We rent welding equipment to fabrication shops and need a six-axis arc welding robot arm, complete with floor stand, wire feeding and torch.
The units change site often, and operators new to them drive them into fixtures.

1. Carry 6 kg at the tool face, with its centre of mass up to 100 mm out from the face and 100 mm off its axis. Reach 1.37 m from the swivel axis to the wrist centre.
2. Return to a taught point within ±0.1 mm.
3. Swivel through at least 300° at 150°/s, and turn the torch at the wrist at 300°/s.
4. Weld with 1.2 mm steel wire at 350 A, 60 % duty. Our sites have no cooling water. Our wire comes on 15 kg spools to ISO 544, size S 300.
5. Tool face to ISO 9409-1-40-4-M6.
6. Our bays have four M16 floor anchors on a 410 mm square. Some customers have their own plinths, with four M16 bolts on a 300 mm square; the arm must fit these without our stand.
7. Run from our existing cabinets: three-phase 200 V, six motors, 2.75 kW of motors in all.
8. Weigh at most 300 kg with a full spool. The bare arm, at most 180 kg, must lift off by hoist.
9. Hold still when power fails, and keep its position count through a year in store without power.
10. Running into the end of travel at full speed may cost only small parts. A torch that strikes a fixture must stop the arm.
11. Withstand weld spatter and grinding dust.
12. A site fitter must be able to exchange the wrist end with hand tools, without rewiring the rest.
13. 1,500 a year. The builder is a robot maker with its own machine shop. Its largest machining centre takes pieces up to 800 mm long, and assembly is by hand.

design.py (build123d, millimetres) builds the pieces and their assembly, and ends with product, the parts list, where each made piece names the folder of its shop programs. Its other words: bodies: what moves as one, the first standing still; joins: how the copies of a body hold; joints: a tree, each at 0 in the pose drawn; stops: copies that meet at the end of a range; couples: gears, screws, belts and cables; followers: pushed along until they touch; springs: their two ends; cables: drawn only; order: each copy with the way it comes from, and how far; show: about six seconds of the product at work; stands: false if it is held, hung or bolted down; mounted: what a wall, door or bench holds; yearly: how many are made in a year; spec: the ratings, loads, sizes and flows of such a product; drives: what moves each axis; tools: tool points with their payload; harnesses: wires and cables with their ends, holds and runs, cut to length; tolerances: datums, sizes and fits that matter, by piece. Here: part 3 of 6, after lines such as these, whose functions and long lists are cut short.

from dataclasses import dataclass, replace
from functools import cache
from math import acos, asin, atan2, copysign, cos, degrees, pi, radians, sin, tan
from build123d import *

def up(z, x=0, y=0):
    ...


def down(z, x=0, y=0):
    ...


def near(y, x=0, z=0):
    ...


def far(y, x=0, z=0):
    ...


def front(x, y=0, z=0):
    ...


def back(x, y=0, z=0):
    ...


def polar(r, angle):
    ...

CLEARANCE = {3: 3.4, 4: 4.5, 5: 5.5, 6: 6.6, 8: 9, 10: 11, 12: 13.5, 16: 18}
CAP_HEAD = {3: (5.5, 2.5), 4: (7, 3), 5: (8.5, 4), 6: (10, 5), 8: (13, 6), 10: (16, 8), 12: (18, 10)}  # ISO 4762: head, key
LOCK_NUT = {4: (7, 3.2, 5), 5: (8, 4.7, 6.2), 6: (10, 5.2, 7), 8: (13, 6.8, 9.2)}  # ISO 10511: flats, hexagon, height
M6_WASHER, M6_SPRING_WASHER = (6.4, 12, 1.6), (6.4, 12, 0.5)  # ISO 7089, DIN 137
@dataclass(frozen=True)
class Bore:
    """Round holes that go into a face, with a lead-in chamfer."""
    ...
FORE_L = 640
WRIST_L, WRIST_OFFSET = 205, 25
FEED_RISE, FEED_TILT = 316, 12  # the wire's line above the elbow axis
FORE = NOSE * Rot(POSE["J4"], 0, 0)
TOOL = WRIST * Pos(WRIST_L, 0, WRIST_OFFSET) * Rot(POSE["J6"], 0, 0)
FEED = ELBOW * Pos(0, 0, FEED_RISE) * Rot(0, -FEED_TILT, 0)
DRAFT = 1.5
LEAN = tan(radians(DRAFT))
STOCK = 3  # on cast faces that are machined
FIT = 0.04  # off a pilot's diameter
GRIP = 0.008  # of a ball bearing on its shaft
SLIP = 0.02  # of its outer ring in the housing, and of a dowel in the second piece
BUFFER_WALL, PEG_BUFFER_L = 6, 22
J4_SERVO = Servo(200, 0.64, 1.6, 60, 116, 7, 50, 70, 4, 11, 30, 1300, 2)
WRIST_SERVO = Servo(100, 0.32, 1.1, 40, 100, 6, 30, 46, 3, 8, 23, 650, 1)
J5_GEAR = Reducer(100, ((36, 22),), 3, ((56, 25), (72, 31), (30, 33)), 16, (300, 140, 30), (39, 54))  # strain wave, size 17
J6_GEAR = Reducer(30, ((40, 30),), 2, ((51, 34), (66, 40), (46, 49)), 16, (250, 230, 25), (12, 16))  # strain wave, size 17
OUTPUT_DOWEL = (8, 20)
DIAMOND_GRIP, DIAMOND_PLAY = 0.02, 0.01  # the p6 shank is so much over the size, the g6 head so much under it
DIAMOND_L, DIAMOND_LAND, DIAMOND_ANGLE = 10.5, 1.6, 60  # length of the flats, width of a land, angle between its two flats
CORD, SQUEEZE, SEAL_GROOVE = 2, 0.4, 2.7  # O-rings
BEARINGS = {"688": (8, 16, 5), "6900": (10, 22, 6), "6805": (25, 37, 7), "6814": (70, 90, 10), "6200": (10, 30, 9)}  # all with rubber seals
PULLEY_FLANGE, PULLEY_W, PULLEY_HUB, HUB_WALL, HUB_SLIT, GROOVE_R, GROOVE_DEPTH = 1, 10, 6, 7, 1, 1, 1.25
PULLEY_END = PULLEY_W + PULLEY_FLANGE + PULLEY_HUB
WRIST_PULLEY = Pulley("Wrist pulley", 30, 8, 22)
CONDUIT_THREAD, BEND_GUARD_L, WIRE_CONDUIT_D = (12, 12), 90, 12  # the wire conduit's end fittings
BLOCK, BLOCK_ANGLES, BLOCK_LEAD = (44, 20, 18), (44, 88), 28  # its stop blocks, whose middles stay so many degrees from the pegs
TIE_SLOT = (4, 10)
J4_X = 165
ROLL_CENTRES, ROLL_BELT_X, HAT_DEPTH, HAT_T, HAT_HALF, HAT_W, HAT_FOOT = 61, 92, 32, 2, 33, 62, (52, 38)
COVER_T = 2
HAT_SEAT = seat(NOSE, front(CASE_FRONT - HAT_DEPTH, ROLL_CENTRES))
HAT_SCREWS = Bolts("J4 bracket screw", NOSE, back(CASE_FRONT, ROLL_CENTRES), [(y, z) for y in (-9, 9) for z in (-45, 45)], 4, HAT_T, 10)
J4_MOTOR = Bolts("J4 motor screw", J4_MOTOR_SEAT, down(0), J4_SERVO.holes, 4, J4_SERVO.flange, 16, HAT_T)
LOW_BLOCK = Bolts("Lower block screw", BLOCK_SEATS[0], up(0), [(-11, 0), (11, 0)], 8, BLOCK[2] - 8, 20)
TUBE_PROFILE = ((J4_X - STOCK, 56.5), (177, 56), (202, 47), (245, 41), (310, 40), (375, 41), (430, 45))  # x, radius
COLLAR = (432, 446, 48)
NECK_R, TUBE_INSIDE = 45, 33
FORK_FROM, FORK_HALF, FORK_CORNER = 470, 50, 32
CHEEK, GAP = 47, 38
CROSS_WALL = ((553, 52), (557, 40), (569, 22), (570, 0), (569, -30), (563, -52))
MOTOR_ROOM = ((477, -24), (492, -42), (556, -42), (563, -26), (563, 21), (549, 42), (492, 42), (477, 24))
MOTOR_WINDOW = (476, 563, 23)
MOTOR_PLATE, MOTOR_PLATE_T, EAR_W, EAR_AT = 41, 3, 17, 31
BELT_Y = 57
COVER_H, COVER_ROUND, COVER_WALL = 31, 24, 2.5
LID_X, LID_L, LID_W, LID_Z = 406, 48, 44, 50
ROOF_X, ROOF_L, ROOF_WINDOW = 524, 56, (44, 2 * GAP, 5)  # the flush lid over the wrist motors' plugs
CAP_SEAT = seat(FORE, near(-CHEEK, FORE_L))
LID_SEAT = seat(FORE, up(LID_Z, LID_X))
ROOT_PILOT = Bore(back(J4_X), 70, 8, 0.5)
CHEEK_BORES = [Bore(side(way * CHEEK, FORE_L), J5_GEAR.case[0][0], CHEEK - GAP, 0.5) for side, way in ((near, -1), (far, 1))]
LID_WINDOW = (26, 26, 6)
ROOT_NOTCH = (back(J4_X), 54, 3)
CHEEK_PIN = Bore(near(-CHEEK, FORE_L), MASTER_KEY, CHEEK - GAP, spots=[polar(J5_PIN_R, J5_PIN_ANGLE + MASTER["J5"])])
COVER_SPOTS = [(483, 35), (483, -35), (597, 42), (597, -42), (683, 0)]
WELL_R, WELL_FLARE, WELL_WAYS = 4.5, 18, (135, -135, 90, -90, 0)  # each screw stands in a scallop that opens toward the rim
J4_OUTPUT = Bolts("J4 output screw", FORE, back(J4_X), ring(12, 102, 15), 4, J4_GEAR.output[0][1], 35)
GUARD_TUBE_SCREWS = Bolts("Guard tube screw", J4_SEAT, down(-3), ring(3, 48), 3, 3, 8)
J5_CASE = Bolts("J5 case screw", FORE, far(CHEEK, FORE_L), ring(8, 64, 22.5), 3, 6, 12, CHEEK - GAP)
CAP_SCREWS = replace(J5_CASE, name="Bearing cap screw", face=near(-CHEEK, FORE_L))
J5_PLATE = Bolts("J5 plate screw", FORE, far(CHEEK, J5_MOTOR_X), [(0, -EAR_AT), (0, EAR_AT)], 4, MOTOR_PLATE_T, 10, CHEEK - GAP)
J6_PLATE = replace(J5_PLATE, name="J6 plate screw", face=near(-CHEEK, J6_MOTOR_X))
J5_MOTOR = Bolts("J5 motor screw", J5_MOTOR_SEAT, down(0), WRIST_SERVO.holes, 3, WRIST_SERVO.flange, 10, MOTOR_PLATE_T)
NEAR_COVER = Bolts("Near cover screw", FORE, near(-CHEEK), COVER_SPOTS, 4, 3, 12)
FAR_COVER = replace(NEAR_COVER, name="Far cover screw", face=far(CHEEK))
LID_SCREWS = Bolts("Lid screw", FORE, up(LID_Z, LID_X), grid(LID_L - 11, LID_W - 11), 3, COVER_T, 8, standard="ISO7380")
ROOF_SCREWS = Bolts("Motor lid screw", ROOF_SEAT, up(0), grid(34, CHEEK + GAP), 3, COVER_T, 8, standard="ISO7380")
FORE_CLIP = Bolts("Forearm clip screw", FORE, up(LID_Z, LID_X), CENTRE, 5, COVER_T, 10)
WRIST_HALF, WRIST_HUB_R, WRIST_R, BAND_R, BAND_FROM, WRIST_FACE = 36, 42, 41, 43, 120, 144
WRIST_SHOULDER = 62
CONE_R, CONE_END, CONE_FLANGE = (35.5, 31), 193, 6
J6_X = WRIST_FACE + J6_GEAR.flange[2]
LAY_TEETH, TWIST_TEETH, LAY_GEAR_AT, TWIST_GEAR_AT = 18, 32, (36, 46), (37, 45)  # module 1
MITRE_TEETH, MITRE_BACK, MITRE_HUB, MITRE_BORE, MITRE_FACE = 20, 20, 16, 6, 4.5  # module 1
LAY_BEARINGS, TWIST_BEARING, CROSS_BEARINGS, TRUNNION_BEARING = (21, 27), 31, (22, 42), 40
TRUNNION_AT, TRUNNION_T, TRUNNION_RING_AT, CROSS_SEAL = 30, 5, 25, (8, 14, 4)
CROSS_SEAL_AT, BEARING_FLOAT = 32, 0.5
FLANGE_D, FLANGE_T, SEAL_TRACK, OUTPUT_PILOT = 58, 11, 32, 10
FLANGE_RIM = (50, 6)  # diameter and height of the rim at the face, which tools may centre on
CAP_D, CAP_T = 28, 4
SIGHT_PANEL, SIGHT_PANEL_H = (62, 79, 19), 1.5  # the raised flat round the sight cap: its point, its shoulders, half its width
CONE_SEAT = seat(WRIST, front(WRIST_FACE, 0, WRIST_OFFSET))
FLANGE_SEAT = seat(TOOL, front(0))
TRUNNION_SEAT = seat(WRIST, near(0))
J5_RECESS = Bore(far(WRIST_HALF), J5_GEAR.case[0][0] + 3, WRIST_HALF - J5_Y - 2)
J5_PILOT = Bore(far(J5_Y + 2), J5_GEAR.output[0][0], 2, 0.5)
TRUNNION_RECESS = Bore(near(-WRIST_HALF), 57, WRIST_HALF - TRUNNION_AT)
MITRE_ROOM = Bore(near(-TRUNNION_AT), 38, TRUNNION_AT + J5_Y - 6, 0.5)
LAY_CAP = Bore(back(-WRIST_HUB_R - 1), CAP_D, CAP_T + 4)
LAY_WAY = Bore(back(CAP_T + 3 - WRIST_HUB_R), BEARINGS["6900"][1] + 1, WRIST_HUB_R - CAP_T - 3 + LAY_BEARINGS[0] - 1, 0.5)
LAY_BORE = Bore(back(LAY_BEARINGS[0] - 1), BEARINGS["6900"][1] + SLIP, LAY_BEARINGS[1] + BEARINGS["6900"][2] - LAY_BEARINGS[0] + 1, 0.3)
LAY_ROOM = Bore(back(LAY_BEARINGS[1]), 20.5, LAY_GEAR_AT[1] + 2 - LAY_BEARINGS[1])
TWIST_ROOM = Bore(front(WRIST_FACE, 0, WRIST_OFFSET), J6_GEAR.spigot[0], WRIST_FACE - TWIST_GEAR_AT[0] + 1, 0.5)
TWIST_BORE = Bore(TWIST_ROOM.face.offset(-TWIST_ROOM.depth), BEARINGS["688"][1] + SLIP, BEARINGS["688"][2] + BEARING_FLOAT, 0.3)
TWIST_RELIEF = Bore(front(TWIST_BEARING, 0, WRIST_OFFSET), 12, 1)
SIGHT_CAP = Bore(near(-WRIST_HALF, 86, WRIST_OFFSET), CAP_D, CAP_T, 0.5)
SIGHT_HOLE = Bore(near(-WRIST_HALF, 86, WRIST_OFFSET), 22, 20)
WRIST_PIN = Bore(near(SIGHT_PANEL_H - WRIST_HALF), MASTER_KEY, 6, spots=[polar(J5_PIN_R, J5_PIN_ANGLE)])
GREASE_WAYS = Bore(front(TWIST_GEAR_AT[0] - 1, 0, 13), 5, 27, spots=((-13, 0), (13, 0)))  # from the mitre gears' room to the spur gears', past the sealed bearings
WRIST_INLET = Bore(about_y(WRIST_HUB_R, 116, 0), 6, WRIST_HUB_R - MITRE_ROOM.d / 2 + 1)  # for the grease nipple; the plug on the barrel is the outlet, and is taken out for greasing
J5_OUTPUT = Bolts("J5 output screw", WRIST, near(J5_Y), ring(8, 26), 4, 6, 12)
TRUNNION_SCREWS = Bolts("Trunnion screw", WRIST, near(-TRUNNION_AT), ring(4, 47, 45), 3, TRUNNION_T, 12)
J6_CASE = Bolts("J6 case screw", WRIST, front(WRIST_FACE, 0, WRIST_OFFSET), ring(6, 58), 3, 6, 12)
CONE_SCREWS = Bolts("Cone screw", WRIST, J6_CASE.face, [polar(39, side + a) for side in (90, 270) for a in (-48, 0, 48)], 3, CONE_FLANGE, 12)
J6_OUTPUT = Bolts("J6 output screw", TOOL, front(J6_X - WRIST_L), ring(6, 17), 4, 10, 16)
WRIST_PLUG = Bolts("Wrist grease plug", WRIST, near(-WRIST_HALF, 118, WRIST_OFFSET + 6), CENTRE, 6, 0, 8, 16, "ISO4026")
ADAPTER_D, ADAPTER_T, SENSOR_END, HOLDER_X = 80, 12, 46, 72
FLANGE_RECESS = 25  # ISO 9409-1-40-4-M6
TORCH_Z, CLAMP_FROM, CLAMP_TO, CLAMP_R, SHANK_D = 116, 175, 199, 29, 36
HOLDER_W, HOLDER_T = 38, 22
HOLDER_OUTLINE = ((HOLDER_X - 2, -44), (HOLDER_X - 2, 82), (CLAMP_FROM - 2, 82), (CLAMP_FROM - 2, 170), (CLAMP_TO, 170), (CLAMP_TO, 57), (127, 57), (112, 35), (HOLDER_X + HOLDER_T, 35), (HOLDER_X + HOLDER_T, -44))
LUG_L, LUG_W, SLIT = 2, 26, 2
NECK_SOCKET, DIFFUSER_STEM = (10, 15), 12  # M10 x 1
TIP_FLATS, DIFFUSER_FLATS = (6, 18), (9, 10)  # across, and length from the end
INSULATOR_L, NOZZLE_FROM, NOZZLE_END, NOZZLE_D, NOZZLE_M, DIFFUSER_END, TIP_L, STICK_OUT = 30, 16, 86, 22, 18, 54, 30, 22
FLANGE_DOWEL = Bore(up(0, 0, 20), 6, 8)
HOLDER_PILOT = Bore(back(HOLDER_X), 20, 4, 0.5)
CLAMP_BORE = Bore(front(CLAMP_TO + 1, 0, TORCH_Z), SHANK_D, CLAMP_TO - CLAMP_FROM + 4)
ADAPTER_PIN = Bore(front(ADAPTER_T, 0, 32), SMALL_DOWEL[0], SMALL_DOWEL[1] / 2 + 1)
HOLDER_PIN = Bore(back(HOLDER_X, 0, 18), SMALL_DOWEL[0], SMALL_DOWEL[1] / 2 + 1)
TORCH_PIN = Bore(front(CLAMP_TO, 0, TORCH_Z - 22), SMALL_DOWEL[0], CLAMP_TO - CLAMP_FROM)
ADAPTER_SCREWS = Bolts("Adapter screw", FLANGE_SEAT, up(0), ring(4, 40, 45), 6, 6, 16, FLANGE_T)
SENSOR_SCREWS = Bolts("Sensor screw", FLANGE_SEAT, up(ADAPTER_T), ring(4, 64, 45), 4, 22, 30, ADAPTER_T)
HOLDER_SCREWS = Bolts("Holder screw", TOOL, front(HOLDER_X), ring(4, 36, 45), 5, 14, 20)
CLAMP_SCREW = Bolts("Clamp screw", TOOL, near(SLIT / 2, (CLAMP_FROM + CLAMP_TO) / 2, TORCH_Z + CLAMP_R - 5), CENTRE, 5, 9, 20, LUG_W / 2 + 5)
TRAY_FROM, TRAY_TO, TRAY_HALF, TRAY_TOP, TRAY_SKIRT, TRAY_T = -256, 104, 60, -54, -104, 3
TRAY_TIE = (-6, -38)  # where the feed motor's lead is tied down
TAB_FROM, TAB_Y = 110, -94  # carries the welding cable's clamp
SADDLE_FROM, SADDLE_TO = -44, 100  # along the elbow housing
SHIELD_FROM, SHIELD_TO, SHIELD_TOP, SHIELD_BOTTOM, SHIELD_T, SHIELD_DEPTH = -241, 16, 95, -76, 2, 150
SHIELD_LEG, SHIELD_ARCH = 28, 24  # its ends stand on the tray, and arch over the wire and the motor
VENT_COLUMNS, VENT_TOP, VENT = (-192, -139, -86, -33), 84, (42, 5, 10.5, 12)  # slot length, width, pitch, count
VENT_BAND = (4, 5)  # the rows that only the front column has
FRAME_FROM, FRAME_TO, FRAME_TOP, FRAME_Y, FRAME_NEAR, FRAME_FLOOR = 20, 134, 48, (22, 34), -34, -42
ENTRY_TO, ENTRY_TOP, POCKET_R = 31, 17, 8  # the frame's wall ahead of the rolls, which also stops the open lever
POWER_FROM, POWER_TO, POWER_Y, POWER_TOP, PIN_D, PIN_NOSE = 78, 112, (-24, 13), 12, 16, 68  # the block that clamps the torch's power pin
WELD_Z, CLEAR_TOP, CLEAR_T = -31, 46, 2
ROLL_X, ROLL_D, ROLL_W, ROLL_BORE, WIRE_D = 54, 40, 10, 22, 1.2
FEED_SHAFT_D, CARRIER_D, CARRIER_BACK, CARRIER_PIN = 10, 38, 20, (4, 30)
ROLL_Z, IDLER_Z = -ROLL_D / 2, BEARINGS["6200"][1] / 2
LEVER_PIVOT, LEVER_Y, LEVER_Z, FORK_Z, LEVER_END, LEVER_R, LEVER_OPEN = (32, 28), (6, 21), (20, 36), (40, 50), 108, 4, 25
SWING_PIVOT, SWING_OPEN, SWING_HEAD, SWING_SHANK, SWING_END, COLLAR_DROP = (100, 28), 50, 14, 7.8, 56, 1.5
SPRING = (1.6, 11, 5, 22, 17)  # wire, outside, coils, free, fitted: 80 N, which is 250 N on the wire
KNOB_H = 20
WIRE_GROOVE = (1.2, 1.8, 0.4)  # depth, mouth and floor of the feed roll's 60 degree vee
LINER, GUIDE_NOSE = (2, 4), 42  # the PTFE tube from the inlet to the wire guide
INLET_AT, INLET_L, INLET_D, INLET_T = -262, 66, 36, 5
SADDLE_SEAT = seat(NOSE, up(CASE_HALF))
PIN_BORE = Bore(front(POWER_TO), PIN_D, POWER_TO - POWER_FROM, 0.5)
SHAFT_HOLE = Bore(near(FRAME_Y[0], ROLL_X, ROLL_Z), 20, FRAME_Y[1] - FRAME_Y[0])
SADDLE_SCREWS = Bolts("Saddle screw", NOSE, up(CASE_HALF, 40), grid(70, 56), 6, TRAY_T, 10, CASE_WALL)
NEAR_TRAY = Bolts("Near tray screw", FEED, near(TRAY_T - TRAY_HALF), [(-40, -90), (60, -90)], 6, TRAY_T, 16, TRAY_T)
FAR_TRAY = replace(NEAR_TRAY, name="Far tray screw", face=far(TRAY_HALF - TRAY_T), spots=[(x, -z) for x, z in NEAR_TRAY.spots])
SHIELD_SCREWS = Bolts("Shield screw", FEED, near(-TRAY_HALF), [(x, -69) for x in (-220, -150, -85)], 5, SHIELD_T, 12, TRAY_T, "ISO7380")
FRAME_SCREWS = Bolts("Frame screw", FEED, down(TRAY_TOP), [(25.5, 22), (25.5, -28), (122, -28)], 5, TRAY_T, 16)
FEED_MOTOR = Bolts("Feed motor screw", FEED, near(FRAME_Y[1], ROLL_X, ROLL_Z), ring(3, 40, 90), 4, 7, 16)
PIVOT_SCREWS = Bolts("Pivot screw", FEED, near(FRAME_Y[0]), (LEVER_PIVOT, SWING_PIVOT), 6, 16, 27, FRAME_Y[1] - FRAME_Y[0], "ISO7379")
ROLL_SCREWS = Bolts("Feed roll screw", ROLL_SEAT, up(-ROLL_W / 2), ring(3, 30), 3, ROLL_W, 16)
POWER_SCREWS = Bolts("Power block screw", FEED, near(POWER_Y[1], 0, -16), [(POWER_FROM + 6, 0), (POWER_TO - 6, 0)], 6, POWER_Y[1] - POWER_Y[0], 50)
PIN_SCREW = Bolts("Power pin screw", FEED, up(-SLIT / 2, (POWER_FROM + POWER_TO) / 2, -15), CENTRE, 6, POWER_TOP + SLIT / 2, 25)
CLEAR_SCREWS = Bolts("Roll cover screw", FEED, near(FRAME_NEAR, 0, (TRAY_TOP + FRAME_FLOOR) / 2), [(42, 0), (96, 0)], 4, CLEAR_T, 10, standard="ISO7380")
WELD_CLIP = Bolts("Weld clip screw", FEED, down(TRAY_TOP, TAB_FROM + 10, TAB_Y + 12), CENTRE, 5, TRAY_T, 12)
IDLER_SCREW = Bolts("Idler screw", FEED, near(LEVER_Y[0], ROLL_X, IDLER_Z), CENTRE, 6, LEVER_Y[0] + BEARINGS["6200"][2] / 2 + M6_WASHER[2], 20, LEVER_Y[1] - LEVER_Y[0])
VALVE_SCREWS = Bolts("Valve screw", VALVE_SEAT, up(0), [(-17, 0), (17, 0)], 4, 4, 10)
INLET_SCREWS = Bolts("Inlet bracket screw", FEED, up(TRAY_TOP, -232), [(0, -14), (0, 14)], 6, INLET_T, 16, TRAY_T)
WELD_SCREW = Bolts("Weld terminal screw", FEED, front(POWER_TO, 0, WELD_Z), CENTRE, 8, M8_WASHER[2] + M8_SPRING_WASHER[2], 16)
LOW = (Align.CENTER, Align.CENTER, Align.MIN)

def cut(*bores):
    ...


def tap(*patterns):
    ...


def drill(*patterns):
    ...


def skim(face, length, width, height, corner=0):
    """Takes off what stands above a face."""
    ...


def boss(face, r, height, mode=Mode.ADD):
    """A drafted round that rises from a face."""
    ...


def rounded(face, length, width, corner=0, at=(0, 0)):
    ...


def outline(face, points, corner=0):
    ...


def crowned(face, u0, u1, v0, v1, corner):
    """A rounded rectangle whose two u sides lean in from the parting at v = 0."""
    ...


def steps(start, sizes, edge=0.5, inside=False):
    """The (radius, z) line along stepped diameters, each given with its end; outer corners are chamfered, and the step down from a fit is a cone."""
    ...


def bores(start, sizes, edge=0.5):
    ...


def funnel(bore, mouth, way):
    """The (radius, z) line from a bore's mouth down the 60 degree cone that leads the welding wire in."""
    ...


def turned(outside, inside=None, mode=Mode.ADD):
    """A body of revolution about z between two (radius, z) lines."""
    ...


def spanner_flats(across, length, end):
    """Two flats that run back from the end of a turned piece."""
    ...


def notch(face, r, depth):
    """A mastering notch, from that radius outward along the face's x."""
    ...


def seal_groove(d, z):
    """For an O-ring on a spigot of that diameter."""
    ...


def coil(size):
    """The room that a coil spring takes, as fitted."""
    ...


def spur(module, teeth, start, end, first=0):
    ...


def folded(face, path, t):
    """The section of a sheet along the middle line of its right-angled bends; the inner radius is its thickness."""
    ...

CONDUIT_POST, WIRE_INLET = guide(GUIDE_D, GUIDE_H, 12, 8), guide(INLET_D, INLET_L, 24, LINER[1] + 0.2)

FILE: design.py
def make_roll_motor_bracket():
    """Its slotted feet tension the roll belt"""
    wall, foot, (reach, foot_w) = HAT_HALF + HAT_T / 2, HAT_DEPTH - HAT_T / 2, HAT_FOOT
    with BuildPart() as bracket:
        extrude(folded(front(0), [(-reach, foot), (-wall, foot), (-wall, HAT_T / 2), (wall, HAT_T / 2), (wall, foot), (reach, foot)], HAT_T), HAT_W, both=True)
        side = [(-HAT_W / 2, 0), (HAT_W / 2, 0), (HAT_W / 2, 10), (foot_w / 2, 22), (foot_w / 2, HAT_DEPTH), (-foot_w / 2, HAT_DEPTH), (-foot_w / 2, 22), (-HAT_W / 2, 10)]
        extrude(outline(near(0), side), reach, both=True, mode=Mode.INTERSECT)
        cut(Bore(up(HAT_T), J4_SERVO.pilot + 0.3, HAT_T))
        cut(J4_MOTOR.on(HAT_SEAT).far_holes())
        with BuildSketch(up(HAT_DEPTH)), Locations(*HAT_SCREWS.spots):
            SlotCenterToCenter(4, CLEARANCE[4])
        extrude(amount=-HAT_T, mode=Mode.SUBTRACT)
    return bracket.part


def make_stop_block():
    with BuildPart() as block:
        extrude(rounded(up(0), *BLOCK[:2], 4), BLOCK[2])
        cut(LOW_BLOCK.holes(), LOW_BLOCK.seats(LOW_BLOCK.m))
    return block.part


GUARD_TUBE = (steps(-6, [(58, -3), (27, 84)]), bores(-6, [(22, 84)], 1))


def make_guard_tube():
    """Keeps the wrist leads off the spinning wave generator"""
    with BuildPart() as tube:
        turned(*GUARD_TUBE)
        drill(GUARD_TUBE_SCREWS)
    return tube.part


# ---------------------------------------------------------------- Forearm
def fork_outline(face, inset=0):
    """The side of the fork and the rim of its covers."""
    with BuildSketch(face) as sketch:
        with Locations((FORK_FROM + inset, 0)):
            Rectangle(FORE_L - FORK_FROM - inset, 2 * (FORK_HALF - inset), align=(Align.MIN, Align.CENTER))
        fillet(sketch.vertices().group_by(Axis.X)[0], FORK_CORNER - inset)
        with Locations((FORE_L, 0)):
            Circle(FORK_HALF - inset)
    return sketch.sketch


@cache
def forearm_body():
    """The forearm as cast, without its cored rooms; the mould parts at z = 0."""
    (root, root_r), (collar_from, collar_to, collar_r) = TUBE_PROFILE[0], COLLAR
    with BuildPart() as fork:
        extrude(fork_outline(near(0)), CHEEK + 10, both=True)
        extrude(crowned(front(FORK_FROM - 5), -CHEEK - STOCK, CHEEK + STOCK, -60, 60, 0), 240, mode=Mode.INTERSECT)
        with BuildPart(mode=Mode.SUBTRACT):
            extrude(outline(near(0), [*CROSS_WALL, (720, -52), (720, 52)]), CHEEK, both=True)
            waist = [(-GAP, 0), (-GAP - 55 * LEAN, -55), (GAP + 55 * LEAN, -55), (GAP, 0), (GAP + 55 * LEAN, 55), (-GAP - 55 * LEAN, 55)]
            extrude(outline(front(540), waist), 190, mode=Mode.INTERSECT)
    with BuildPart() as forearm:
        with BuildSketch():
            with BuildLine():
                Spline(*TUBE_PROFILE[1:], tangents=[(1, -0.3), (1, 0.1)])
                Polyline(TUBE_PROFILE[-1], (collar_from, collar_r), (collar_to, collar_r), (collar_to + 3, NECK_R - 1), (FORK_FROM + 22, NECK_R + 1), (FORK_FROM + 22, 0),
                         (root - 2, 0), (root, root_r), TUBE_PROFILE[1])
            make_face()
        revolve(axis=Axis.X)
        add(fork.part)
        extrude(rounded(up(20, LID_X), LID_L + 3, LID_W + 3, 6), LID_Z + 2 - 20, taper=DRAFT)
    return forearm.part


@cache
def forearm_core():
    """Bore and motor room, with prints at the root and in both motor windows."""
    x0, x1, half = MOTOR_WINDOW
    with BuildPart() as core:
        with BuildSketch():
            Polygon((J4_X - 44, 0), (FORK_FROM + 20, 0), (FORK_FROM + 20, TUBE_INSIDE), (J4_X + 30, TUBE_INSIDE), (J4_X + 10, TUBE_INSIDE - 1), (J4_X - 42, TUBE_INSIDE - 1), align=None)
        revolve(axis=Axis.X)
        extrude(outline(near(0), MOTOR_ROOM, 5), GAP, both=True)
        with BuildPart():
            extrude(crowned(near(0), x0 - 0.5, x1 + 0.5, -half, half, 4), CHEEK + 30, both=True)
            extrude(crowned(front(x0 - 5), -CHEEK - 25, CHEEK + 25, -60, 60, 0), 110, mode=Mode.INTERSECT)
    return core.part


def make_forearm():
    with BuildPart() as forearm:
        add(forearm_body())
        add(forearm_core(), mode=Mode.SUBTRACT)
        for face in (near(-CHEEK, 580), far(CHEEK, 580)):
            skim(face, 230, 110, STOCK + 1)
        skim(back(J4_X), 120, 120, STOCK + 3)
        skim(up(LID_Z, LID_X), LID_L + 8, LID_W + 8, 3)
        skim(up(20, LID_X), *LID_WINDOW[:2], LID_Z - 20, LID_WINDOW[2])
        skim(up(FORK_HALF - COVER_T, ROOF_X), ROOF_L, 2 * CHEEK, COVER_T + 1)
        skim(up(FORK_HALF - 14, ROOF_X), *ROOF_WINDOW[:2], 14, ROOF_WINDOW[2])
        notch(*ROOT_NOTCH)
        cut(ROOT_PILOT, *CHEEK_BORES, CHEEK_PIN)
        tap(J4_OUTPUT, J5_CASE, CAP_SCREWS, J5_PLATE, J6_PLATE, NEAR_COVER, FAR_COVER, LID_SCREWS, ROOF_SCREWS.on(FORE))
    return forearm.part


def cover_shape(inset):
    """The outside of a side cover, or with an inset its inside."""
    with BuildPart() as shape:
        extrude(fork_outline(up(0), inset), COVER_H - inset, taper=DRAFT)
        fillet(shape.edges().group_by(Axis.Z)[-1], COVER_ROUND - inset)
        if not inset:
            with BuildSketch(up(COVER_H, (FORK_FROM + FORE_L + FORK_HALF) / 2)):
                SlotOverall(FORE_L + FORK_HALF - FORK_FROM - 2 * (COVER_ROUND + 2), 2 * (FORK_HALF - COVER_ROUND - 2))
            extrude(amount=0.6, taper=30)
    return shape.part


def screw_wells(r, depth):
    for spot, angle in zip(COVER_SPOTS, WELL_WAYS):
        with BuildSketch(up(COVER_H, *spot)) as well:
            with BuildLine():
                tip = ThreePointArc(*[polar(r, angle + turn) for turn in (90 + WELL_FLARE, 180, 270 - WELL_FLARE)])
                Polyline(tip @ 1, tip @ 1 + Vector(polar(16, angle - WELL_FLARE)), tip @ 0 + Vector(polar(16, angle + WELL_FLARE)), tip @ 0)
            make_face()
        extrude(well.sketch, -depth, taper=DRAFT, mode=Mode.SUBTRACT)


@cache
def cover_outside():
    """With the label's panel and the five screw wells."""
    with BuildPart() as shape:
        add(cover_shape(0))
        screw_wells(WELL_R, COVER_H - NEAR_COVER.grip)
        cut(Bore(up(NEAR_COVER.grip), CLEARANCE[4], NEAR_COVER.grip, spots=COVER_SPOTS))
    return shape.part


@cache
def cover_inside():
    with BuildPart() as shape:
        add(cover_shape(COVER_WALL))
        screw_wells(WELL_R + 2.1, COVER_H)
    return shape.part


def make_side_cover():
    with BuildPart() as cover:
        add(cover_outside())
        add(cover_inside(), mode=Mode.SUBTRACT)
    return cover.part


def make_motor_plate():
    """Its slots tension a wrist belt"""
    with BuildPart() as plate:
        with BuildSketch():
            RectangleRounded(MOTOR_PLATE + 2, MOTOR_PLATE + 2, 3)
            RectangleRounded(2 * EAR_AT + 12, EAR_W - 1, 3)
            Circle((WRIST_SERVO.pilot + 0.3) / 2, mode=Mode.SUBTRACT)
            with Locations((-EAR_AT, 0), (EAR_AT, 0)):
                SlotCenterToCenter(3, CLEARANCE[4], rotation=90, mode=Mode.SUBTRACT)
        extrude(amount=MOTOR_PLATE_T)
        tap(J5_MOTOR)
    return plate.part


def make_forearm_lid():
    with BuildPart() as lid:
        extrude(rounded(up(0), LID_L, LID_W, 5), COVER_T)
        drill(LID_SCREWS.on(LID_SEAT), FORE_CLIP.on(LID_SEAT))
    return lid.part


def make_motor_lid():
    with BuildPart() as lid:
        extrude(rounded(up(0), ROOF_L - 1, 2 * CHEEK - 1, 2), COVER_T)
        drill(ROOF_SCREWS)
    return lid.part


CAP_MOUTH = TRUNNION_BEARING - CHEEK - BEARING_FLOAT
BEARING_CAP = (steps(CAP_MOUTH, [(J5_GEAR.case[0][0] - FIT, 0), (J5_GEAR.flange[0], CAP_SCREWS.grip)]),
               bores(CAP_MOUTH, [(BEARINGS["6805"][1] + SLIP, BEARING_FLOAT), (33, 2), (12, CAP_SCREWS.grip)]))


def make_bearing_cap():
    """The bearing floats in it, as the bend reducer alone locates the wrist"""
    with BuildPart() as cap:
        turned(*BEARING_CAP)
        drill(CAP_SCREWS.on(CAP_SEAT))
    return cap.part


# ---------------------------------------------------------------- Wrist
@cache
def wrist_body():
    """The wrist body as cast; the mould parts at y = 0."""
    rear, ahead = WRIST_OFFSET - WRIST_R + 3, WRIST_OFFSET + WRIST_R - 3
    with BuildPart() as hub:
        with BuildSketch(near(0)):
            with BuildLine():
                ThreePointArc(polar(WRIST_HUB_R, 115), polar(WRIST_HUB_R, 180), polar(WRIST_HUB_R, 296))
                Polyline(polar(WRIST_HUB_R, 296), (WRIST_SHOULDER + 6, rear), (WRIST_SHOULDER + 20, WRIST_OFFSET), (WRIST_SHOULDER, ahead - 2), (22, WRIST_HUB_R + 5), polar(WRIST_HUB_R, 115))
            make_face()
        extrude(amount=WRIST_HALF + 2, both=True, taper=DRAFT)
    with BuildPart() as wrist:
        with BuildSketch(Plane.XY.offset(WRIST_OFFSET)):
            Polygon((22, 0), (WRIST_FACE + 8, 0), (WRIST_FACE + 8, BAND_R), (BAND_FROM + 1, BAND_R), (BAND_FROM, WRIST_R), (WRIST_SHOULDER - 6, WRIST_R), (22, 20), align=None)
        revolve(axis=Axis((0, 0, WRIST_OFFSET), (1, 0, 0)))
        extrude(crowned(up(0), 0, WRIST_FACE + STOCK + 1, -WRIST_HALF - 2, WRIST_HALF + 2, 0), 100, both=True, mode=Mode.INTERSECT)
        add(hub.part)
    return wrist.part


def wrist_cores():
    """The twist shaft's room, with a second print through the sight hole, and the mitre gears' room."""
    with BuildPart() as barrel:
        with Locations(TWIST_ROOM.face.offset(STOCK - TWIST_ROOM.depth)):
            Cylinder(TWIST_ROOM.d / 2 - STOCK, TWIST_ROOM.depth + 35, align=LOW)
        boss(SIGHT_HOLE.face.offset(-WRIST_HALF), SIGHT_HOLE.d / 2 - 1.5, WRIST_HALF + 25)
    with BuildPart() as hub:
        boss(MITRE_ROOM.face.offset(STOCK - MITRE_ROOM.depth), MITRE_ROOM.d / 2 - 2, MITRE_ROOM.depth + 35)
    return barrel.part, hub.part


def sight_panel():
    point, shoulder, half = SIGHT_PANEL
    return outline(near(-WRIST_HALF, 0, WRIST_OFFSET), [(point, 0), (shoulder, -half), (WRIST_FACE + 8, -half), (WRIST_FACE + 8, half), (shoulder, half)], 4)


def make_wrist_body():
    with BuildPart() as wrist:
        add(wrist_body())
        for face in (near(-WRIST_HALF), far(WRIST_HALF), front(WRIST_FACE)):
            skim(face, 400, 400, 8)
        with BuildPart(mode=Mode.SUBTRACT):
            extrude(rounded(near(-WRIST_HALF), 400, 400), -SIGHT_PANEL_H)
            extrude(sight_panel(), -SIGHT_PANEL_H, mode=Mode.SUBTRACT)
        cut(J5_RECESS, J5_PILOT, TRUNNION_RECESS, MITRE_ROOM, LAY_CAP, LAY_WAY, LAY_BORE, LAY_ROOM, TWIST_ROOM, TWIST_BORE, TWIST_RELIEF, SIGHT_CAP, SIGHT_HOLE)
        cut(WRIST_PIN, WRIST_INLET, GREASE_WAYS)
        drill(J5_OUTPUT)
        tap(TRUNNION_SCREWS, J6_CASE, CONE_SCREWS, WRIST_PLUG)
    return wrist.part


TRUNNION = (steps(CROSS_BEARINGS[0], [(MITRE_ROOM.d - FIT, TRUNNION_AT), (55, TRUNNION_AT + TRUNNION_T), (28, TRUNNION_BEARING), (BEARINGS["6805"][0] + GRIP, CHEEK)]),
            bores(CROSS_BEARINGS[0], [(BEARINGS["688"][1] + SLIP, CROSS_BEARINGS[0] + BEARINGS["688"][2]), (CROSS_SEAL[1], CROSS_SEAL_AT + CROSS_SEAL[2]), (12, CROSS_BEARINGS[1]),
                                      (BEARINGS["688"][1] + SLIP, CHEEK)], 0.3))


def make_trunnion():
    """The wrist's second journal; the cross shaft runs inside it"""
    with BuildPart() as trunnion:
        turned(*TRUNNION)
        seal_groove(MITRE_ROOM.d, TRUNNION_RING_AT)
        drill(TRUNNION_SCREWS.on(TRUNNION_SEAT))
    return trunnion.part


MITRE_FROM, MITRE_SEAT = 10, (MITRE_BORE - 0.01, MITRE_BACK)
MITRE_PIN = Bore(front(MITRE_HUB / 2, 0, 16), 2, MITRE_HUB)
CROSS_END = BELT_Y + PULLEY_END
CROSS_SHAFT = steps(MITRE_FROM, [MITRE_SEAT, (10, CROSS_BEARINGS[0]), (BEARINGS["688"][0] + GRIP, CHEEK + 1), (WRIST_PULLEY.bore - 0.02, CROSS_END)], 0.3)
LAY_SHAFT = steps(MITRE_FROM, [MITRE_SEAT, (BEARINGS["6900"][0] + GRIP, LAY_BEARINGS[1] + BEARINGS["6900"][2]), (13, LAY_GEAR_AT[0]), (LAY_TEETH + 2 - FIT, LAY_GEAR_AT[1])], 0.3)
TWIST_JOURNAL = BEARINGS["688"][0] + GRIP
TWIST_STUB_D, TWIST_STUB = 8, (WRIST_FACE - 20, WRIST_FACE + 2)  # in the wave generator's hub
TWIST_PIN = Bore(front(J6_GEAR.hollow / 2, 0, TWIST_STUB[0] + 5), 3, J6_GEAR.hollow)
TWIST_SHAFT = steps(TWIST_BEARING, [(TWIST_JOURNAL, TWIST_BEARING + BEARINGS["688"][2]), (10, TWIST_GEAR_AT[0]), (TWIST_TEETH + 2 - FIT, TWIST_GEAR_AT[1]), (12, TWIST_STUB[0]),
                                    (TWIST_STUB_D - 0.01, TWIST_STUB[1])], 0.3)


def make_cross_shaft():
    with BuildPart() as shaft:
        turned(CROSS_SHAFT)
        cut(MITRE_PIN)
    return shaft.part


def geared(profile, teeth):
    with BuildPart() as shaft:
        spur(1, teeth, profile[0][1], profile[-1][1])
        turned(profile, mode=Mode.INTERSECT)
    return shaft.part


def make_lay_shaft():
    """Carries the drive from the mitre gears across the wrist's offset"""
    with BuildPart() as shaft:
        add(geared(LAY_SHAFT, LAY_TEETH))
        cut(MITRE_PIN)
    return shaft.part


def make_twist_shaft():
    with BuildPart() as shaft:
        add(geared(TWIST_SHAFT, TWIST_TEETH))
        cut(TWIST_PIN)
    return shaft.part


CONE_L = CONE_END - WRIST_FACE
CONE_NOTCH, FLANGE_NOTCH = (up(CONE_L), FLANGE_D / 2 + 0.5, 4), (up(0), FLANGE_D / 2 - 0.5, FLANGE_T)
WRIST_CONE = ([(BAND_R - 0.5, 0), (BAND_R, 0.5), (BAND_R, CONE_FLANGE - 0.5), (BAND_R - 0.5, CONE_FLANGE), (CONE_R[0], CONE_FLANGE), (CONE_R[0], 14), (CONE_R[1], CONE_L - 1), (CONE_R[1] - 1, CONE_L)],
              bores(0, [(J6_GEAR.flange[0] + FIT, 10), (54, CONE_L - 8), (52, CONE_L - 1), (38, CONE_L)], 0.3))


def make_wrist_cone():
    with BuildPart() as cone:
        turned(*WRIST_CONE)
        for face in (front(WRIST_HALF), back(-WRIST_HALF)):
            skim(face, 100, 100, 10)
        notch(*CONE_NOTCH)
        drill(CONE_SCREWS.on(CONE_SEAT))
    return cone.part


TOOL_FLANGE = (steps(J6_X - WRIST_L - 2, [(OUTPUT_PILOT - FIT, J6_X - WRIST_L), (SEAL_TRACK, -FLANGE_T), (FLANGE_D, -FLANGE_RIM[1]), (FLANGE_RIM[0] - SLIP, 0)]),
               bores(J6_X - WRIST_L - 2, [(0, J6_X - WRIST_L + J6_OUTPUT.grip), (FLANGE_RECESS, 0)]))


def make_tool_flange():
    """ISO 9409-1-40-4-M6"""
    with BuildPart() as flange:
        turned(*TOOL_FLANGE)
        cut(FLANGE_DOWEL)
        notch(*FLANGE_NOTCH)
        drill(J6_OUTPUT.on(FLANGE_SEAT))
        tap(ADAPTER_SCREWS)
    return flange.part


# ---------------------------------------------------------------- Holder and torch
ADAPTER = (steps(-4, [(FLANGE_RECESS - FIT, 0), (ADAPTER_D, ADAPTER_T)]), bores(-4, [(16, ADAPTER_T)]))
ADAPTER_DOWEL = Bore(down(0, 0, 20), 6.05, 8)


def seen_from(place, bore, link=TOOL):
    """The same holes, seen from a piece that stands at that place."""
    return replace(bore, face=Plane(place.inverse() * link * bore.face.location))


def make_sensor_adapter():
    with BuildPart() as adapter:
        turned(*ADAPTER)
        cut(ADAPTER_DOWEL, seen_from(FLANGE_SEAT, ADAPTER_PIN), ADAPTER_SCREWS.holes(), ADAPTER_SCREWS.seats(ADAPTER_T - ADAPTER_SCREWS.grip))
        tap(SENSOR_SCREWS)
    return adapter.part


@cache
def holder_body():
    with BuildPart() as holder:
        with BuildSketch(front(HOLDER_X - 5)):
            Circle(ADAPTER_D / 2)
            Rectangle(HOLDER_W, TORCH_Z, align=(Align.CENTER, Align.MIN))
            with Locations((0, TORCH_Z)):
                Circle(CLAMP_R)
            Polygon((-LUG_W / 2, TORCH_Z), (LUG_W / 2, TORCH_Z), (LUG_W / 2, TORCH_Z + CLAMP_R + LUG_L - 1), (0, TORCH_Z + CLAMP_R + LUG_L), (-LUG_W / 2, TORCH_Z + CLAMP_R + LUG_L - 1), align=None)
        extrude(amount=CLAMP_TO - HOLDER_X + 10)
        extrude(outline(near(0), HOLDER_OUTLINE, 3), ADAPTER_D / 2 + 2, both=True, taper=DRAFT, mode=Mode.INTERSECT)
    return holder.part


CLAMP_FACE = Bore(back(CLAMP_FROM - 3, 0, TORCH_Z), 50, 3)


def make_torch_holder():
    with BuildPart() as holder:
        add(holder_body())
        skim(back(HOLDER_X), 100, 200, STOCK)
        cut(HOLDER_PILOT, HOLDER_PIN, TORCH_PIN, CLAMP_BORE, CLAMP_FACE, HOLDER_SCREWS.holes(), HOLDER_SCREWS.seats(10), CLAMP_SCREW.holes(), CLAMP_SCREW.seats(14))
        tap(CLAMP_SCREW)
        skim(front(CLAMP_FROM - 5, 0, TORCH_Z + 30), SLIT, 40, 40)
    return holder.part


RUN_OUT, STEM_NECK, TIP_THREAD = 2, 8.6, 11  # threads end in a neck or a counterbore
DIFFUSER = (steps(-DIFFUSER_STEM, [(NECK_SOCKET[0], 0), (12.06, INSULATOR_L), (13.8, INSULATOR_L + 3), (11, DIFFUSER_END)]),
            bores(-DIFFUSER_STEM, [(5, DIFFUSER_END - TIP_THREAD), (6, DIFFUSER_END - RUN_OUT), (6.5, DIFFUSER_END)], 0))
GAS_HOLE = Bore(front(5.5, 0, INSULATOR_L + 8), 2.5, 11)
CONTACT_TIP = ([(2.5, -8), (3, -7.5), (3, 0), (4, 0), (4, TIP_L - 10), (2.5, TIP_L)], [*funnel(2, -8, 1), (1, TIP_L - 14), (0.7, TIP_L - 13.9), (0.7, TIP_L)])
INSULATOR = (steps(0.3, [(NOZZLE_D, NOZZLE_FROM), (NOZZLE_M, INSULATOR_L)]), bores(0.3, [(12, INSULATOR_L)], 0.3))  # stops short, so that the diffuser seats on the neck
NOZZLE = ([(NOZZLE_D / 2 - 0.5, NOZZLE_FROM), (NOZZLE_D / 2, NOZZLE_FROM + 0.5), (NOZZLE_D / 2, NOZZLE_END - 22), (9.2, NOZZLE_END)],
          [*bores(NOZZLE_FROM, [(NOZZLE_M + 0.4, NOZZLE_FROM + RUN_OUT), (NOZZLE_M, INSULATOR_L + 2)], 0), (8.5, INSULATOR_L + 2), (8.5, NOZZLE_END - 22), (8, NOZZLE_END - 12), (8, NOZZLE_END)])


def make_gas_diffuser():
    with BuildPart() as diffuser:
        turned(*DIFFUSER)
        with BuildSketch(down(0)):
            Circle(NECK_SOCKET[0] / 2 + 1)
            Circle(STEM_NECK / 2, mode=Mode.SUBTRACT)
        extrude(amount=RUN_OUT, mode=Mode.SUBTRACT)
        cut(GAS_HOLE)
        spanner_flats(*DIFFUSER_FLATS, DIFFUSER_END)
    return diffuser.part


def make_contact_tip():
    """M6, for 1.2 mm wire"""
    with BuildPart() as tip:
        turned(*CONTACT_TIP)
        spanner_flats(*TIP_FLATS, TIP_L)
    return tip.part


def make_gas_nozzle():
    with BuildPart() as nozzle:
        turned(*NOZZLE)
    return nozzle.part

# ---------------------------------------------------------------- Wire feeder
def make_feeder_saddle():
    """Tilts the feeder on the elbow housing."""
    half = TRAY_HALF - TRAY_T * 1.5
    rim = [(SADDLE_SEAT.inverse() * FEED * Pos(x, 0, TRAY_TOP - 24)).position for x in (-120, 160)]
    height = lambda x: round(rim[0].Z + (x - rim[0].X) * tan(radians(FEED_TILT)))
    with BuildPart() as saddle:
        extrude(folded(front(SADDLE_FROM), [(-half, 90), (-half, TRAY_T / 2), (half, TRAY_T / 2), (half, 90)], TRAY_T), SADDLE_TO - SADDLE_FROM, dir=(1, 0, 0))
        extrude(outline(near(0), [(SADDLE_FROM, 0), (SADDLE_TO, 0), (SADDLE_TO, height(SADDLE_TO)), (SADDLE_FROM, height(SADDLE_FROM))]), TRAY_HALF, both=True, mode=Mode.INTERSECT)
        drill(SADDLE_SCREWS.on(SADDLE_SEAT))
        cut(NEAR_TRAY.on(SADDLE_SEAT).far_holes(), FAR_TRAY.on(SADDLE_SEAT).far_holes())
    return saddle.part


def make_feeder_tray():
    half, top = TRAY_HALF - TRAY_T / 2, TRAY_TOP - TRAY_T / 2
    with BuildPart() as tray:
        extrude(folded(front(TRAY_FROM), [(-half, TRAY_SKIRT - 20), (-half, top), (half, top), (half, TRAY_SKIRT - 20)], TRAY_T), TRAY_TO - TRAY_FROM, dir=(1, 0, 0))
        side = [(TRAY_FROM, 0), (TRAY_FROM, -80), (-212, TRAY_SKIRT - 10), (-140, TRAY_SKIRT - 18), (-100, TRAY_SKIRT), (TRAY_TO, TRAY_SKIRT), (TRAY_TO, 0)]
        extrude(outline(near(0), side), TRAY_HALF, both=True, mode=Mode.INTERSECT)
        edge = TRAY_HALF - 10
        extrude(outline(up(TRAY_TOP), [(TRAY_TO, edge), (TRAY_TO, -edge), (TAB_FROM, -edge), (TAB_FROM, TAB_Y), (FRAME_TO, TAB_Y), (FRAME_TO, edge)]), -TRAY_T)
        drill(NEAR_TRAY, FAR_TRAY, FRAME_SCREWS, WELD_CLIP)
        for way in (-1, 1):
            skim(down(TRAY_TOP, TRAY_TIE[0] + way * 6, TRAY_TIE[1]), *TIE_SLOT, TRAY_T, 1)
        cut(SHIELD_SCREWS.far_holes(), INLET_SCREWS.far_holes())
    return tray.part


def make_feeder_shield():
    """The slotted box over the feed motor's can and the wire's liner."""
    t, wall, reach, gap = SHIELD_T, -TRAY_HALF - SHIELD_T / 2, SHIELD_DEPTH - TRAY_HALF, 2 * SHIELD_T + 1
    length, width, pitch, count = VENT
    with BuildPart() as shield:
        section = [(wall, SHIELD_BOTTOM), (wall, SHIELD_TOP - t / 2), (reach, SHIELD_TOP - t / 2), (reach, TRAY_TOP)]
        extrude(folded(front(SHIELD_FROM + gap), section, t), SHIELD_TO - SHIELD_FROM - 2 * gap, dir=(1, 0, 0))
        ends = [(SHIELD_FROM + t / 2, reach - gap), (SHIELD_FROM + t / 2, wall), (SHIELD_TO - t / 2, wall), (SHIELD_TO - t / 2, reach - gap)]
        extrude(folded(up(TRAY_TOP), ends, t), SHIELD_TOP - gap - TRAY_TOP, dir=(0, 0, 1))
        for x in (SHIELD_FROM, SHIELD_TO - t):
            skim(front(x, SHIELD_LEG - TRAY_HALF + SHIELD_DEPTH / 2, SHIELD_ARCH - SHIELD_DEPTH / 2), SHIELD_DEPTH, SHIELD_DEPTH, t, 6)
        skim(near(-TRAY_HALF, TRAY_TIE[0], SHIELD_BOTTOM), 16, 2 * (TRAY_TOP + 16 - SHIELD_BOTTOM), t, 6)  # for the motor's lead
        slots = [(x, VENT_TOP - row * pitch) for x in VENT_COLUMNS for row in range(count) if row not in VENT_BAND or x == VENT_COLUMNS[-1]]
        with BuildSketch(near(-TRAY_HALF)), Locations(*slots):
            SlotOverall(length, width)
        extrude(amount=t, mode=Mode.SUBTRACT)
        drill(SHIELD_SCREWS)
    return shield.part


def pocket(y, x0, x1, z0, z1):
    """The floor of a pocket in the feeder's frame, with its length and width."""
    return near(y, (x0 + x1) / 2, (z0 + z1) / 2), x1 - x0, z1 - z0


RUN_OFF = 2 * POCKET_R + 2
FRAME_POCKETS = (pocket(POWER_Y[1], ENTRY_TO, FRAME_TO + POCKET_R + 1, FRAME_FLOOR, ENTRY_TOP + RUN_OFF),
                 pocket(FRAME_Y[0], FRAME_FROM - POCKET_R - 1, FRAME_TO + POCKET_R + 1, ENTRY_TOP, FRAME_TOP + POCKET_R + 1),
                 pocket(FRAME_Y[0], ENTRY_TO, POWER_FROM, FRAME_FLOOR, ENTRY_TOP + RUN_OFF), pocket(FRAME_Y[0], POWER_TO, FRAME_TO + POCKET_R + 1, FRAME_FLOOR, ENTRY_TOP + RUN_OFF))
GUIDE_THREAD = Bore(back(FRAME_FROM), 6, ENTRY_TO - FRAME_FROM)
SWING_STOP_PIN = (4, 20)
SWING_STOP_AT = Vector(SWING_PIVOT) + Vector(polar(SWING_HEAD, 90 - SWING_OPEN)) + Vector(polar((SWING_SHANK + SWING_STOP_PIN[0]) / 2, -SWING_OPEN))
SWING_STOP = Bore(far(FRAME_Y[1], SWING_STOP_AT.X, SWING_STOP_AT.Y), SWING_STOP_PIN[0], FRAME_Y[1] - FRAME_Y[0])


def make_feeder_frame():
    with BuildPart() as frame:
        with Locations((FRAME_FROM, FRAME_NEAR, TRAY_TOP)):
            Box(FRAME_TO - FRAME_FROM, FRAME_Y[1] - FRAME_NEAR, FRAME_TOP - TRAY_TOP, align=Align.MIN)
        for face, length, width in FRAME_POCKETS:
            skim(face, length, width, FRAME_Y[1] - FRAME_NEAR, POCKET_R)
        cut(SHAFT_HOLE, GUIDE_THREAD, SWING_STOP, FEED_MOTOR.holes(), FEED_MOTOR.seats(5))
        tap(FRAME_SCREWS, PIVOT_SCREWS, POWER_SCREWS, CLEAR_SCREWS, VALVE_SCREWS.on(FEED))
    return frame.part


def make_power_block():
    """Takes the welding cable's lug, and closes all round the torch's power pin"""
    with BuildPart() as block:
        with Locations((POWER_FROM, POWER_Y[0], FRAME_FLOOR)):
            Box(POWER_TO - POWER_FROM, POWER_Y[1] - POWER_Y[0], POWER_TOP - FRAME_FLOOR, align=Align.MIN)
        cut(PIN_BORE)
        drill(POWER_SCREWS, PIN_SCREW)
        tap(PIN_SCREW, WELD_SCREW)
        skim(near(0, (POWER_FROM + POWER_TO) / 2), POWER_TO - POWER_FROM, SLIT, -POWER_Y[0])
    return block.part


def make_roll_cover():
    """Keeps fingers from the rolls' nip and from the live block."""
    t, wall, gap, foot = CLEAR_T, FRAME_NEAR - CLEAR_T / 2, 2 * CLEAR_T + 1, TRAY_TOP + 1
    with BuildPart() as cover:
        extrude(folded(front(FRAME_FROM), [(wall, foot), (wall, CLEAR_TOP - t / 2), (LEVER_Y[0] - 3, CLEAR_TOP - t / 2)], t), FRAME_TO - gap - FRAME_FROM, dir=(1, 0, 0))
        extrude(folded(up(foot), [(FRAME_FROM, wall), (FRAME_TO + t / 2, wall), (FRAME_TO + t / 2, FRAME_Y[0])], t), CLEAR_TOP - gap - 2 - foot, dir=(0, 0, 1))
        skim(front(FRAME_TO, FRAME_Y[0]), 2 * (FRAME_Y[0] + 19), 38, t, 18)  # for the torch plug
        skim(near(FRAME_NEAR + gap, FRAME_TO, foot), 2 * (FRAME_TO - TAB_FROM + 2), 2 * (WELD_Z + 11 - foot), gap + t, 6)  # for the welding cable
        drill(CLEAR_SCREWS)
    return cover.part


GUIDE_HEAD, LINER_SOCKET = 6, 4
WIRE_GUIDE = ([(1.6, FRAME_FROM - GUIDE_NOSE), (2.3, -GUIDE_THREAD.depth - 1), *steps(-GUIDE_THREAD.depth - 0.5, [(GUIDE_THREAD.d, 0), (12, GUIDE_HEAD)])],
              bores(FRAME_FROM - GUIDE_NOSE, [(LINER[0], GUIDE_HEAD - LINER_SOCKET), (LINER[1] + 0.1, GUIDE_HEAD)], 0))
LINER_FROM, LINER_TO = INLET_AT - INLET_L + CONDUIT_THREAD[1], FRAME_FROM - GUIDE_HEAD + LINER_SOCKET


def make_wire_guide():
    """Takes the liner's end, and aims the wire at the feed roll's groove"""
    with BuildPart() as guide_tube:
        turned(*WIRE_GUIDE)
    return guide_tube.part


VEE = [(ROLL_D / 2, -WIRE_GROOVE[1] / 2), (ROLL_D / 2 - WIRE_GROOVE[0], -WIRE_GROOVE[2] / 2)]
FEED_ROLL = ([(ROLL_D / 2 - 0.5, -ROLL_W / 2), (ROLL_D / 2, 0.5 - ROLL_W / 2), *VEE, *[(r, -z) for r, z in VEE[::-1]], (ROLL_D / 2, ROLL_W / 2 - 0.5), (ROLL_D / 2 - 0.5, ROLL_W / 2)],
             bores(-ROLL_W / 2, [(ROLL_BORE, ROLL_W / 2)]))
ROLL_CARRIER = (steps(-CARRIER_BACK, [(CARRIER_D, -ROLL_W / 2), (ROLL_BORE - FIT, ROLL_W / 2)]), bores(-CARRIER_BACK, [(FEED_SHAFT_D, ROLL_W / 2)]))
CARRIER_HOLE = Bore(far(CARRIER_D / 2, 0, 4 - CARRIER_BACK), CARRIER_PIN[0], CARRIER_D)


def make_feed_roll():
    """Hardened, grooved for 1.2 mm wire"""
    with BuildPart() as roll:
        turned(*FEED_ROLL)
        drill(ROLL_SCREWS)
    return roll.part


def make_roll_carrier():
    """Pinned to the motor's shaft, which it insulates; its shoulder sets the roll's groove on the wire"""
    with BuildPart() as carrier:
        turned(*ROLL_CARRIER)
        cut(CARRIER_HOLE)
        tap(ROLL_SCREWS)
    return carrier.part


LEVER_OUTLINE = ((FRAME_FROM, LEVER_Z[0]), (ROLL_X - 16, LEVER_Z[0]), (ROLL_X - 7, IDLER_Z - 8), (ROLL_X + 8, IDLER_Z - 8), (LEVER_END - 20, FORK_Z[0]), (LEVER_END, FORK_Z[0]),
                 (LEVER_END, FORK_Z[1]), (LEVER_END - 28, FORK_Z[1]), (ROLL_X + 8, LEVER_Z[1]), (FRAME_FROM, LEVER_Z[1]))
LEVER_EYE = Bore(near(LEVER_Y[0], *LEVER_PIVOT), 8, LEVER_Y[1] - LEVER_Y[0])
FORK_SLOT = 8


def make_pressure_lever():
    """The swing bolt snaps over the round of its forked end."""
    with BuildPart() as lever:
        extrude(outline(near(LEVER_Y[1]), LEVER_OUTLINE, LEVER_R), LEVER_Y[1] - LEVER_Y[0])
        with BuildSketch(up(FORK_Z[0], SWING_PIVOT[0] + 10, sum(LEVER_Y) / 2)):
            SlotCenterToCenter(20, FORK_SLOT)
        extrude(amount=FORK_Z[1] - FORK_Z[0], mode=Mode.SUBTRACT)
        cut(LEVER_EYE)
        tap(IDLER_SCREW)
    return lever.part


IDLER_BUSH = (steps(-LEVER_Y[0], [(14, -BEARINGS["6200"][2] / 2), (BEARINGS["6200"][0] + GRIP, BEARINGS["6200"][2] / 2)], 0.3), bores(-LEVER_Y[0], [(6.2, BEARINGS["6200"][2] / 2)], 0))
COLLAR_AT = FORK_Z[1] - SWING_PIVOT[1]
SPRING_AT = COLLAR_AT + M6_WASHER[2]
SWING_BOLT = steps(-SWING_HEAD / 2, [(SWING_HEAD, SWING_HEAD / 2), (SWING_SHANK, COLLAR_AT - COLLAR_DROP), (6, SWING_END)], 0.3)
SWING_EYE = Bore(near(-SWING_HEAD / 2), LEVER_EYE.d, SWING_HEAD)
SWING_THREAD = 24
KNOB = ([(6.5, 0), (7, 0.5), (7, KNOB_H - 12), (10, KNOB_H - 6), (10, KNOB_H - 1), (9, KNOB_H)], [(3, 0), (3, KNOB_H)])


def make_idler_bush():
    with BuildPart() as bush:
        turned(*IDLER_BUSH)
    return bush.part


def make_swing_bolt():
    """Swings out of the lever's fork with its spring and knob, and keeps their setting."""
    with BuildPart() as bolt:
        turned(SWING_BOLT)
        cut(SWING_EYE)
    return bolt.part


def make_pressure_knob():
    with BuildPart() as knob:
        turned(*KNOB)
    return knob.part


def make_pressure_spring():
    return coil(SPRING)


def make_inlet_bracket():
    with BuildPart() as bracket:
        extrude(folded(near(0), [(-218, TRAY_TOP + INLET_T / 2), (INLET_AT + INLET_T / 2, TRAY_TOP + INLET_T / 2), (INLET_AT + INLET_T / 2, 21)], INLET_T), 25, both=True)
        cut(Bore(back(INLET_AT), 16.5, INLET_T))
        drill(INLET_SCREWS)
    return bracket.part


def make_wire_inlet():
    with BuildPart() as inlet:
        turned(*WIRE_INLET)
    return inlet.part


# ---------------------------------------------------------------- Standard parts
def socket(z, across, depth):
    with BuildSketch(up(z)) as key:
        RegularPolygon(across / 2, 6, major_radius=False)
    extrude(key.sketch, -depth, mode=Mode.SUBTRACT)


@cache
def screw(standard, m, length, grip=0):
    head, key = CAP_HEAD[m]
    shank = [(m / 2 - 0.4, -length), (m / 2, 0.4 - length), (m / 2, 0)]
    with BuildPart() as part:
        if standard == "ISO7380":
            turned([*shank, (0.95 * m, 0), (0.95 * m, 0.1 * m), (0.75 * m, 0.36 * m), (0.42 * m, 0.55 * m)])
            socket(0.55 * m, 0.62 * m, 0.35 * m)
        elif standard == "ISO7379":
            turned(steps(-length, [(m, -grip), (m + 2 - FIT, 0), (13, 5.5)], 0.3))
            socket(5.5, 4, 3)
        else:
            turned([*shank, (head / 2, 0), (head / 2, 0.9 * m), (0.45 * head, m)])
            socket(m, key, 0.55 * m)
    return part.part


def screws(b):
    """Every screw of a pattern, in its place."""
    return [b.link * b.face.location * Pos(x, y, b.grip) * screw(b.standard, b.m, b.length, b.grip * (b.standard == "ISO7379")) for x, y in b.spots]


@cache
def set_screw(m, length):
    with BuildPart() as part:
        turned([(m / 2 - 0.4, -length), (m / 2, 0.4 - length), (m / 2, 0)])
        socket(0, m / 2, 0.55 * m)
    return part.part


@cache
def rod(d, length):
    with BuildPart() as part:
        turned(steps(-length, [(d, 0)], 0.4))
    return part.part


def dowel(d, length):
    with BuildPart() as part:
        turned(steps(0, [(d, length)], d / 10))
    return part.part


def make_output_dowel():
    """A diamond pin: the head's lands look along y, and its flats leave play along x."""
    (d, length), slope = OUTPUT_DOWEL, tan(radians(DIAMOND_ANGLE / 2))
    head = d - DIAMOND_PLAY
    apex = head / 2 * cos(asin(DIAMOND_LAND / head)) + DIAMOND_LAND / 2 / slope
    with BuildPart() as pin:
        turned(steps(0, [(d + DIAMOND_GRIP, length - DIAMOND_L), (head, length)], d / 10))
        with BuildSketch(up(length - DIAMOND_L)):
            Circle(d)
            Polygon((apex * slope, 0), (0, apex), (-apex * slope, 0), (0, -apex), align=None, mode=Mode.SUBTRACT)
        extrude(amount=DIAMOND_L, mode=Mode.SUBTRACT)
    return pin.part


@cache
def sleeve(inside, outside, length):
    with BuildPart() as part:
        turned(steps(0, [(outside, length)], 0), bores(0, [(inside, length)], 0))
    return part.part


def hexagon(face, across, height):
    with BuildSketch(face) as section:
        RegularPolygon(across / 2, 6, major_radius=False)
    extrude(section.sketch, height)


@cache
def hex_nut(height, thread=16):
    with BuildPart() as nut:
        hexagon(up(0), 24, height)
        cut(Bore(up(height), thread, height))
    return nut.part


@cache
def lock_nut(m):
    flats, body, height = LOCK_NUT[m]
    with BuildPart() as nut:
        hexagon(up(0), flats, body)
        turned([(0.47 * flats, body), (0.4 * flats, height)])
        cut(Bore(up(height), m, height))
    return nut.part


def nuts(b):
    """A nylon-insert nut on every screw of a pattern."""
    return [b.link * b.face.location * Pos(x, y, -b.through) * Rot(180, 0, 0) * lock_nut(b.m) for x, y in b.spots]


def make_foot_bolt():
    with BuildPart() as bolt:
        hexagon(up(0), 24, 10)
        turned(steps(-60, [(16, 0.5)]))
    return bolt.part


@cache
def race(number, outer):
    """One ring of a ball bearing; the outer one also fills most of the balls' room."""
    bore, outside, width = BEARINGS[number]
    middle = bore + 0.32 * (outside - bore)
    return sleeve(middle + 0.1, outside, width) if outer else sleeve(bore, middle, width)


@cache
def o_ring(bore):
    with BuildPart() as part:
        Torus((bore + CORD) / 2, CORD / 2)
    return part.part


def lip_seal(bore, outside, width):
    with BuildPart() as seal:
        r, big = bore / 2, outside / 2
        turned([(r + 1, 0), (big, 0), (big, width), (big - 1.5, width), (big - 1.5, 1.5), (r + 2.2, 1.5), (r + 2.2, width - 1)], [(r + 1, 1), (r - 0.2, width - 2), (r + 0.8, width - 1)])
    return seal.part


def make_sealing_cap():
    with BuildPart() as cap:
        turned(steps(-CAP_T, [(CAP_D + 0.3, 0)]))
        cut(Bore(down(-CAP_T), CAP_D - 4, CAP_T - 1.5))
    return cap.part


@cache
def buffer(bore, length):
    """A urethane sleeve, stretched over its pin."""
    with BuildPart() as part:
        turned(steps(0, [(bore + 2 * BUFFER_WALL, length)], 1), bores(0, [(bore - 0.4, length)], 1))
    return part.part


def make_grease_nipple():
    """Its taper thread points to -z."""
    with BuildPart() as nipple:
        turned([(2.6, -5.5), (3, -5), (3, 4), (2.3, 5), (2.3, 7), (3.25, 8.5), (2, 11)])
        hexagon(up(1), 7, 3)
    return nipple.part


@cache
def pulley(size):
    """The hub is slit, and cut half through beside the flange, so that its screw closes it on the shaft."""
    hub_from, hub_r, fixing = PULLEY_W + PULLEY_FLANGE, size.bore / 2 + HUB_WALL, size.screw()
    with BuildPart() as wheel:
        turned(steps(-PULLEY_FLANGE, [(2 * size.r + 4, 0), (2 * size.r, PULLEY_W), (2 * size.r + 4, hub_from), (2 * hub_r, PULLEY_END)], 0), bores(-PULLEY_FLANGE, [(size.bore, PULLEY_END)], 0.3))
        with BuildSketch(), PolarLocations(size.r - GROOVE_DEPTH + 2 * GROOVE_R, size.teeth):
            SlotCenterToCenter(2 * GROOVE_R, 2 * GROOVE_R)
        extrude(amount=PULLEY_W, mode=Mode.SUBTRACT)
        drill(fixing)
        tap(replace(fixing, through=hub_r))
        skim(up(hub_from, hub_r / 2), hub_r, HUB_SLIT, PULLEY_HUB)
        skim(up(hub_from, hub_r / 2), hub_r, 2 * hub_r, 0.4)
        skim(up(hub_from, hub_r / 2 + size.bore / 2, HUB_SLIT / 2 + fixing.grip + hub_r / 2), hub_r, hub_r, PULLEY_HUB)
    return wheel.part
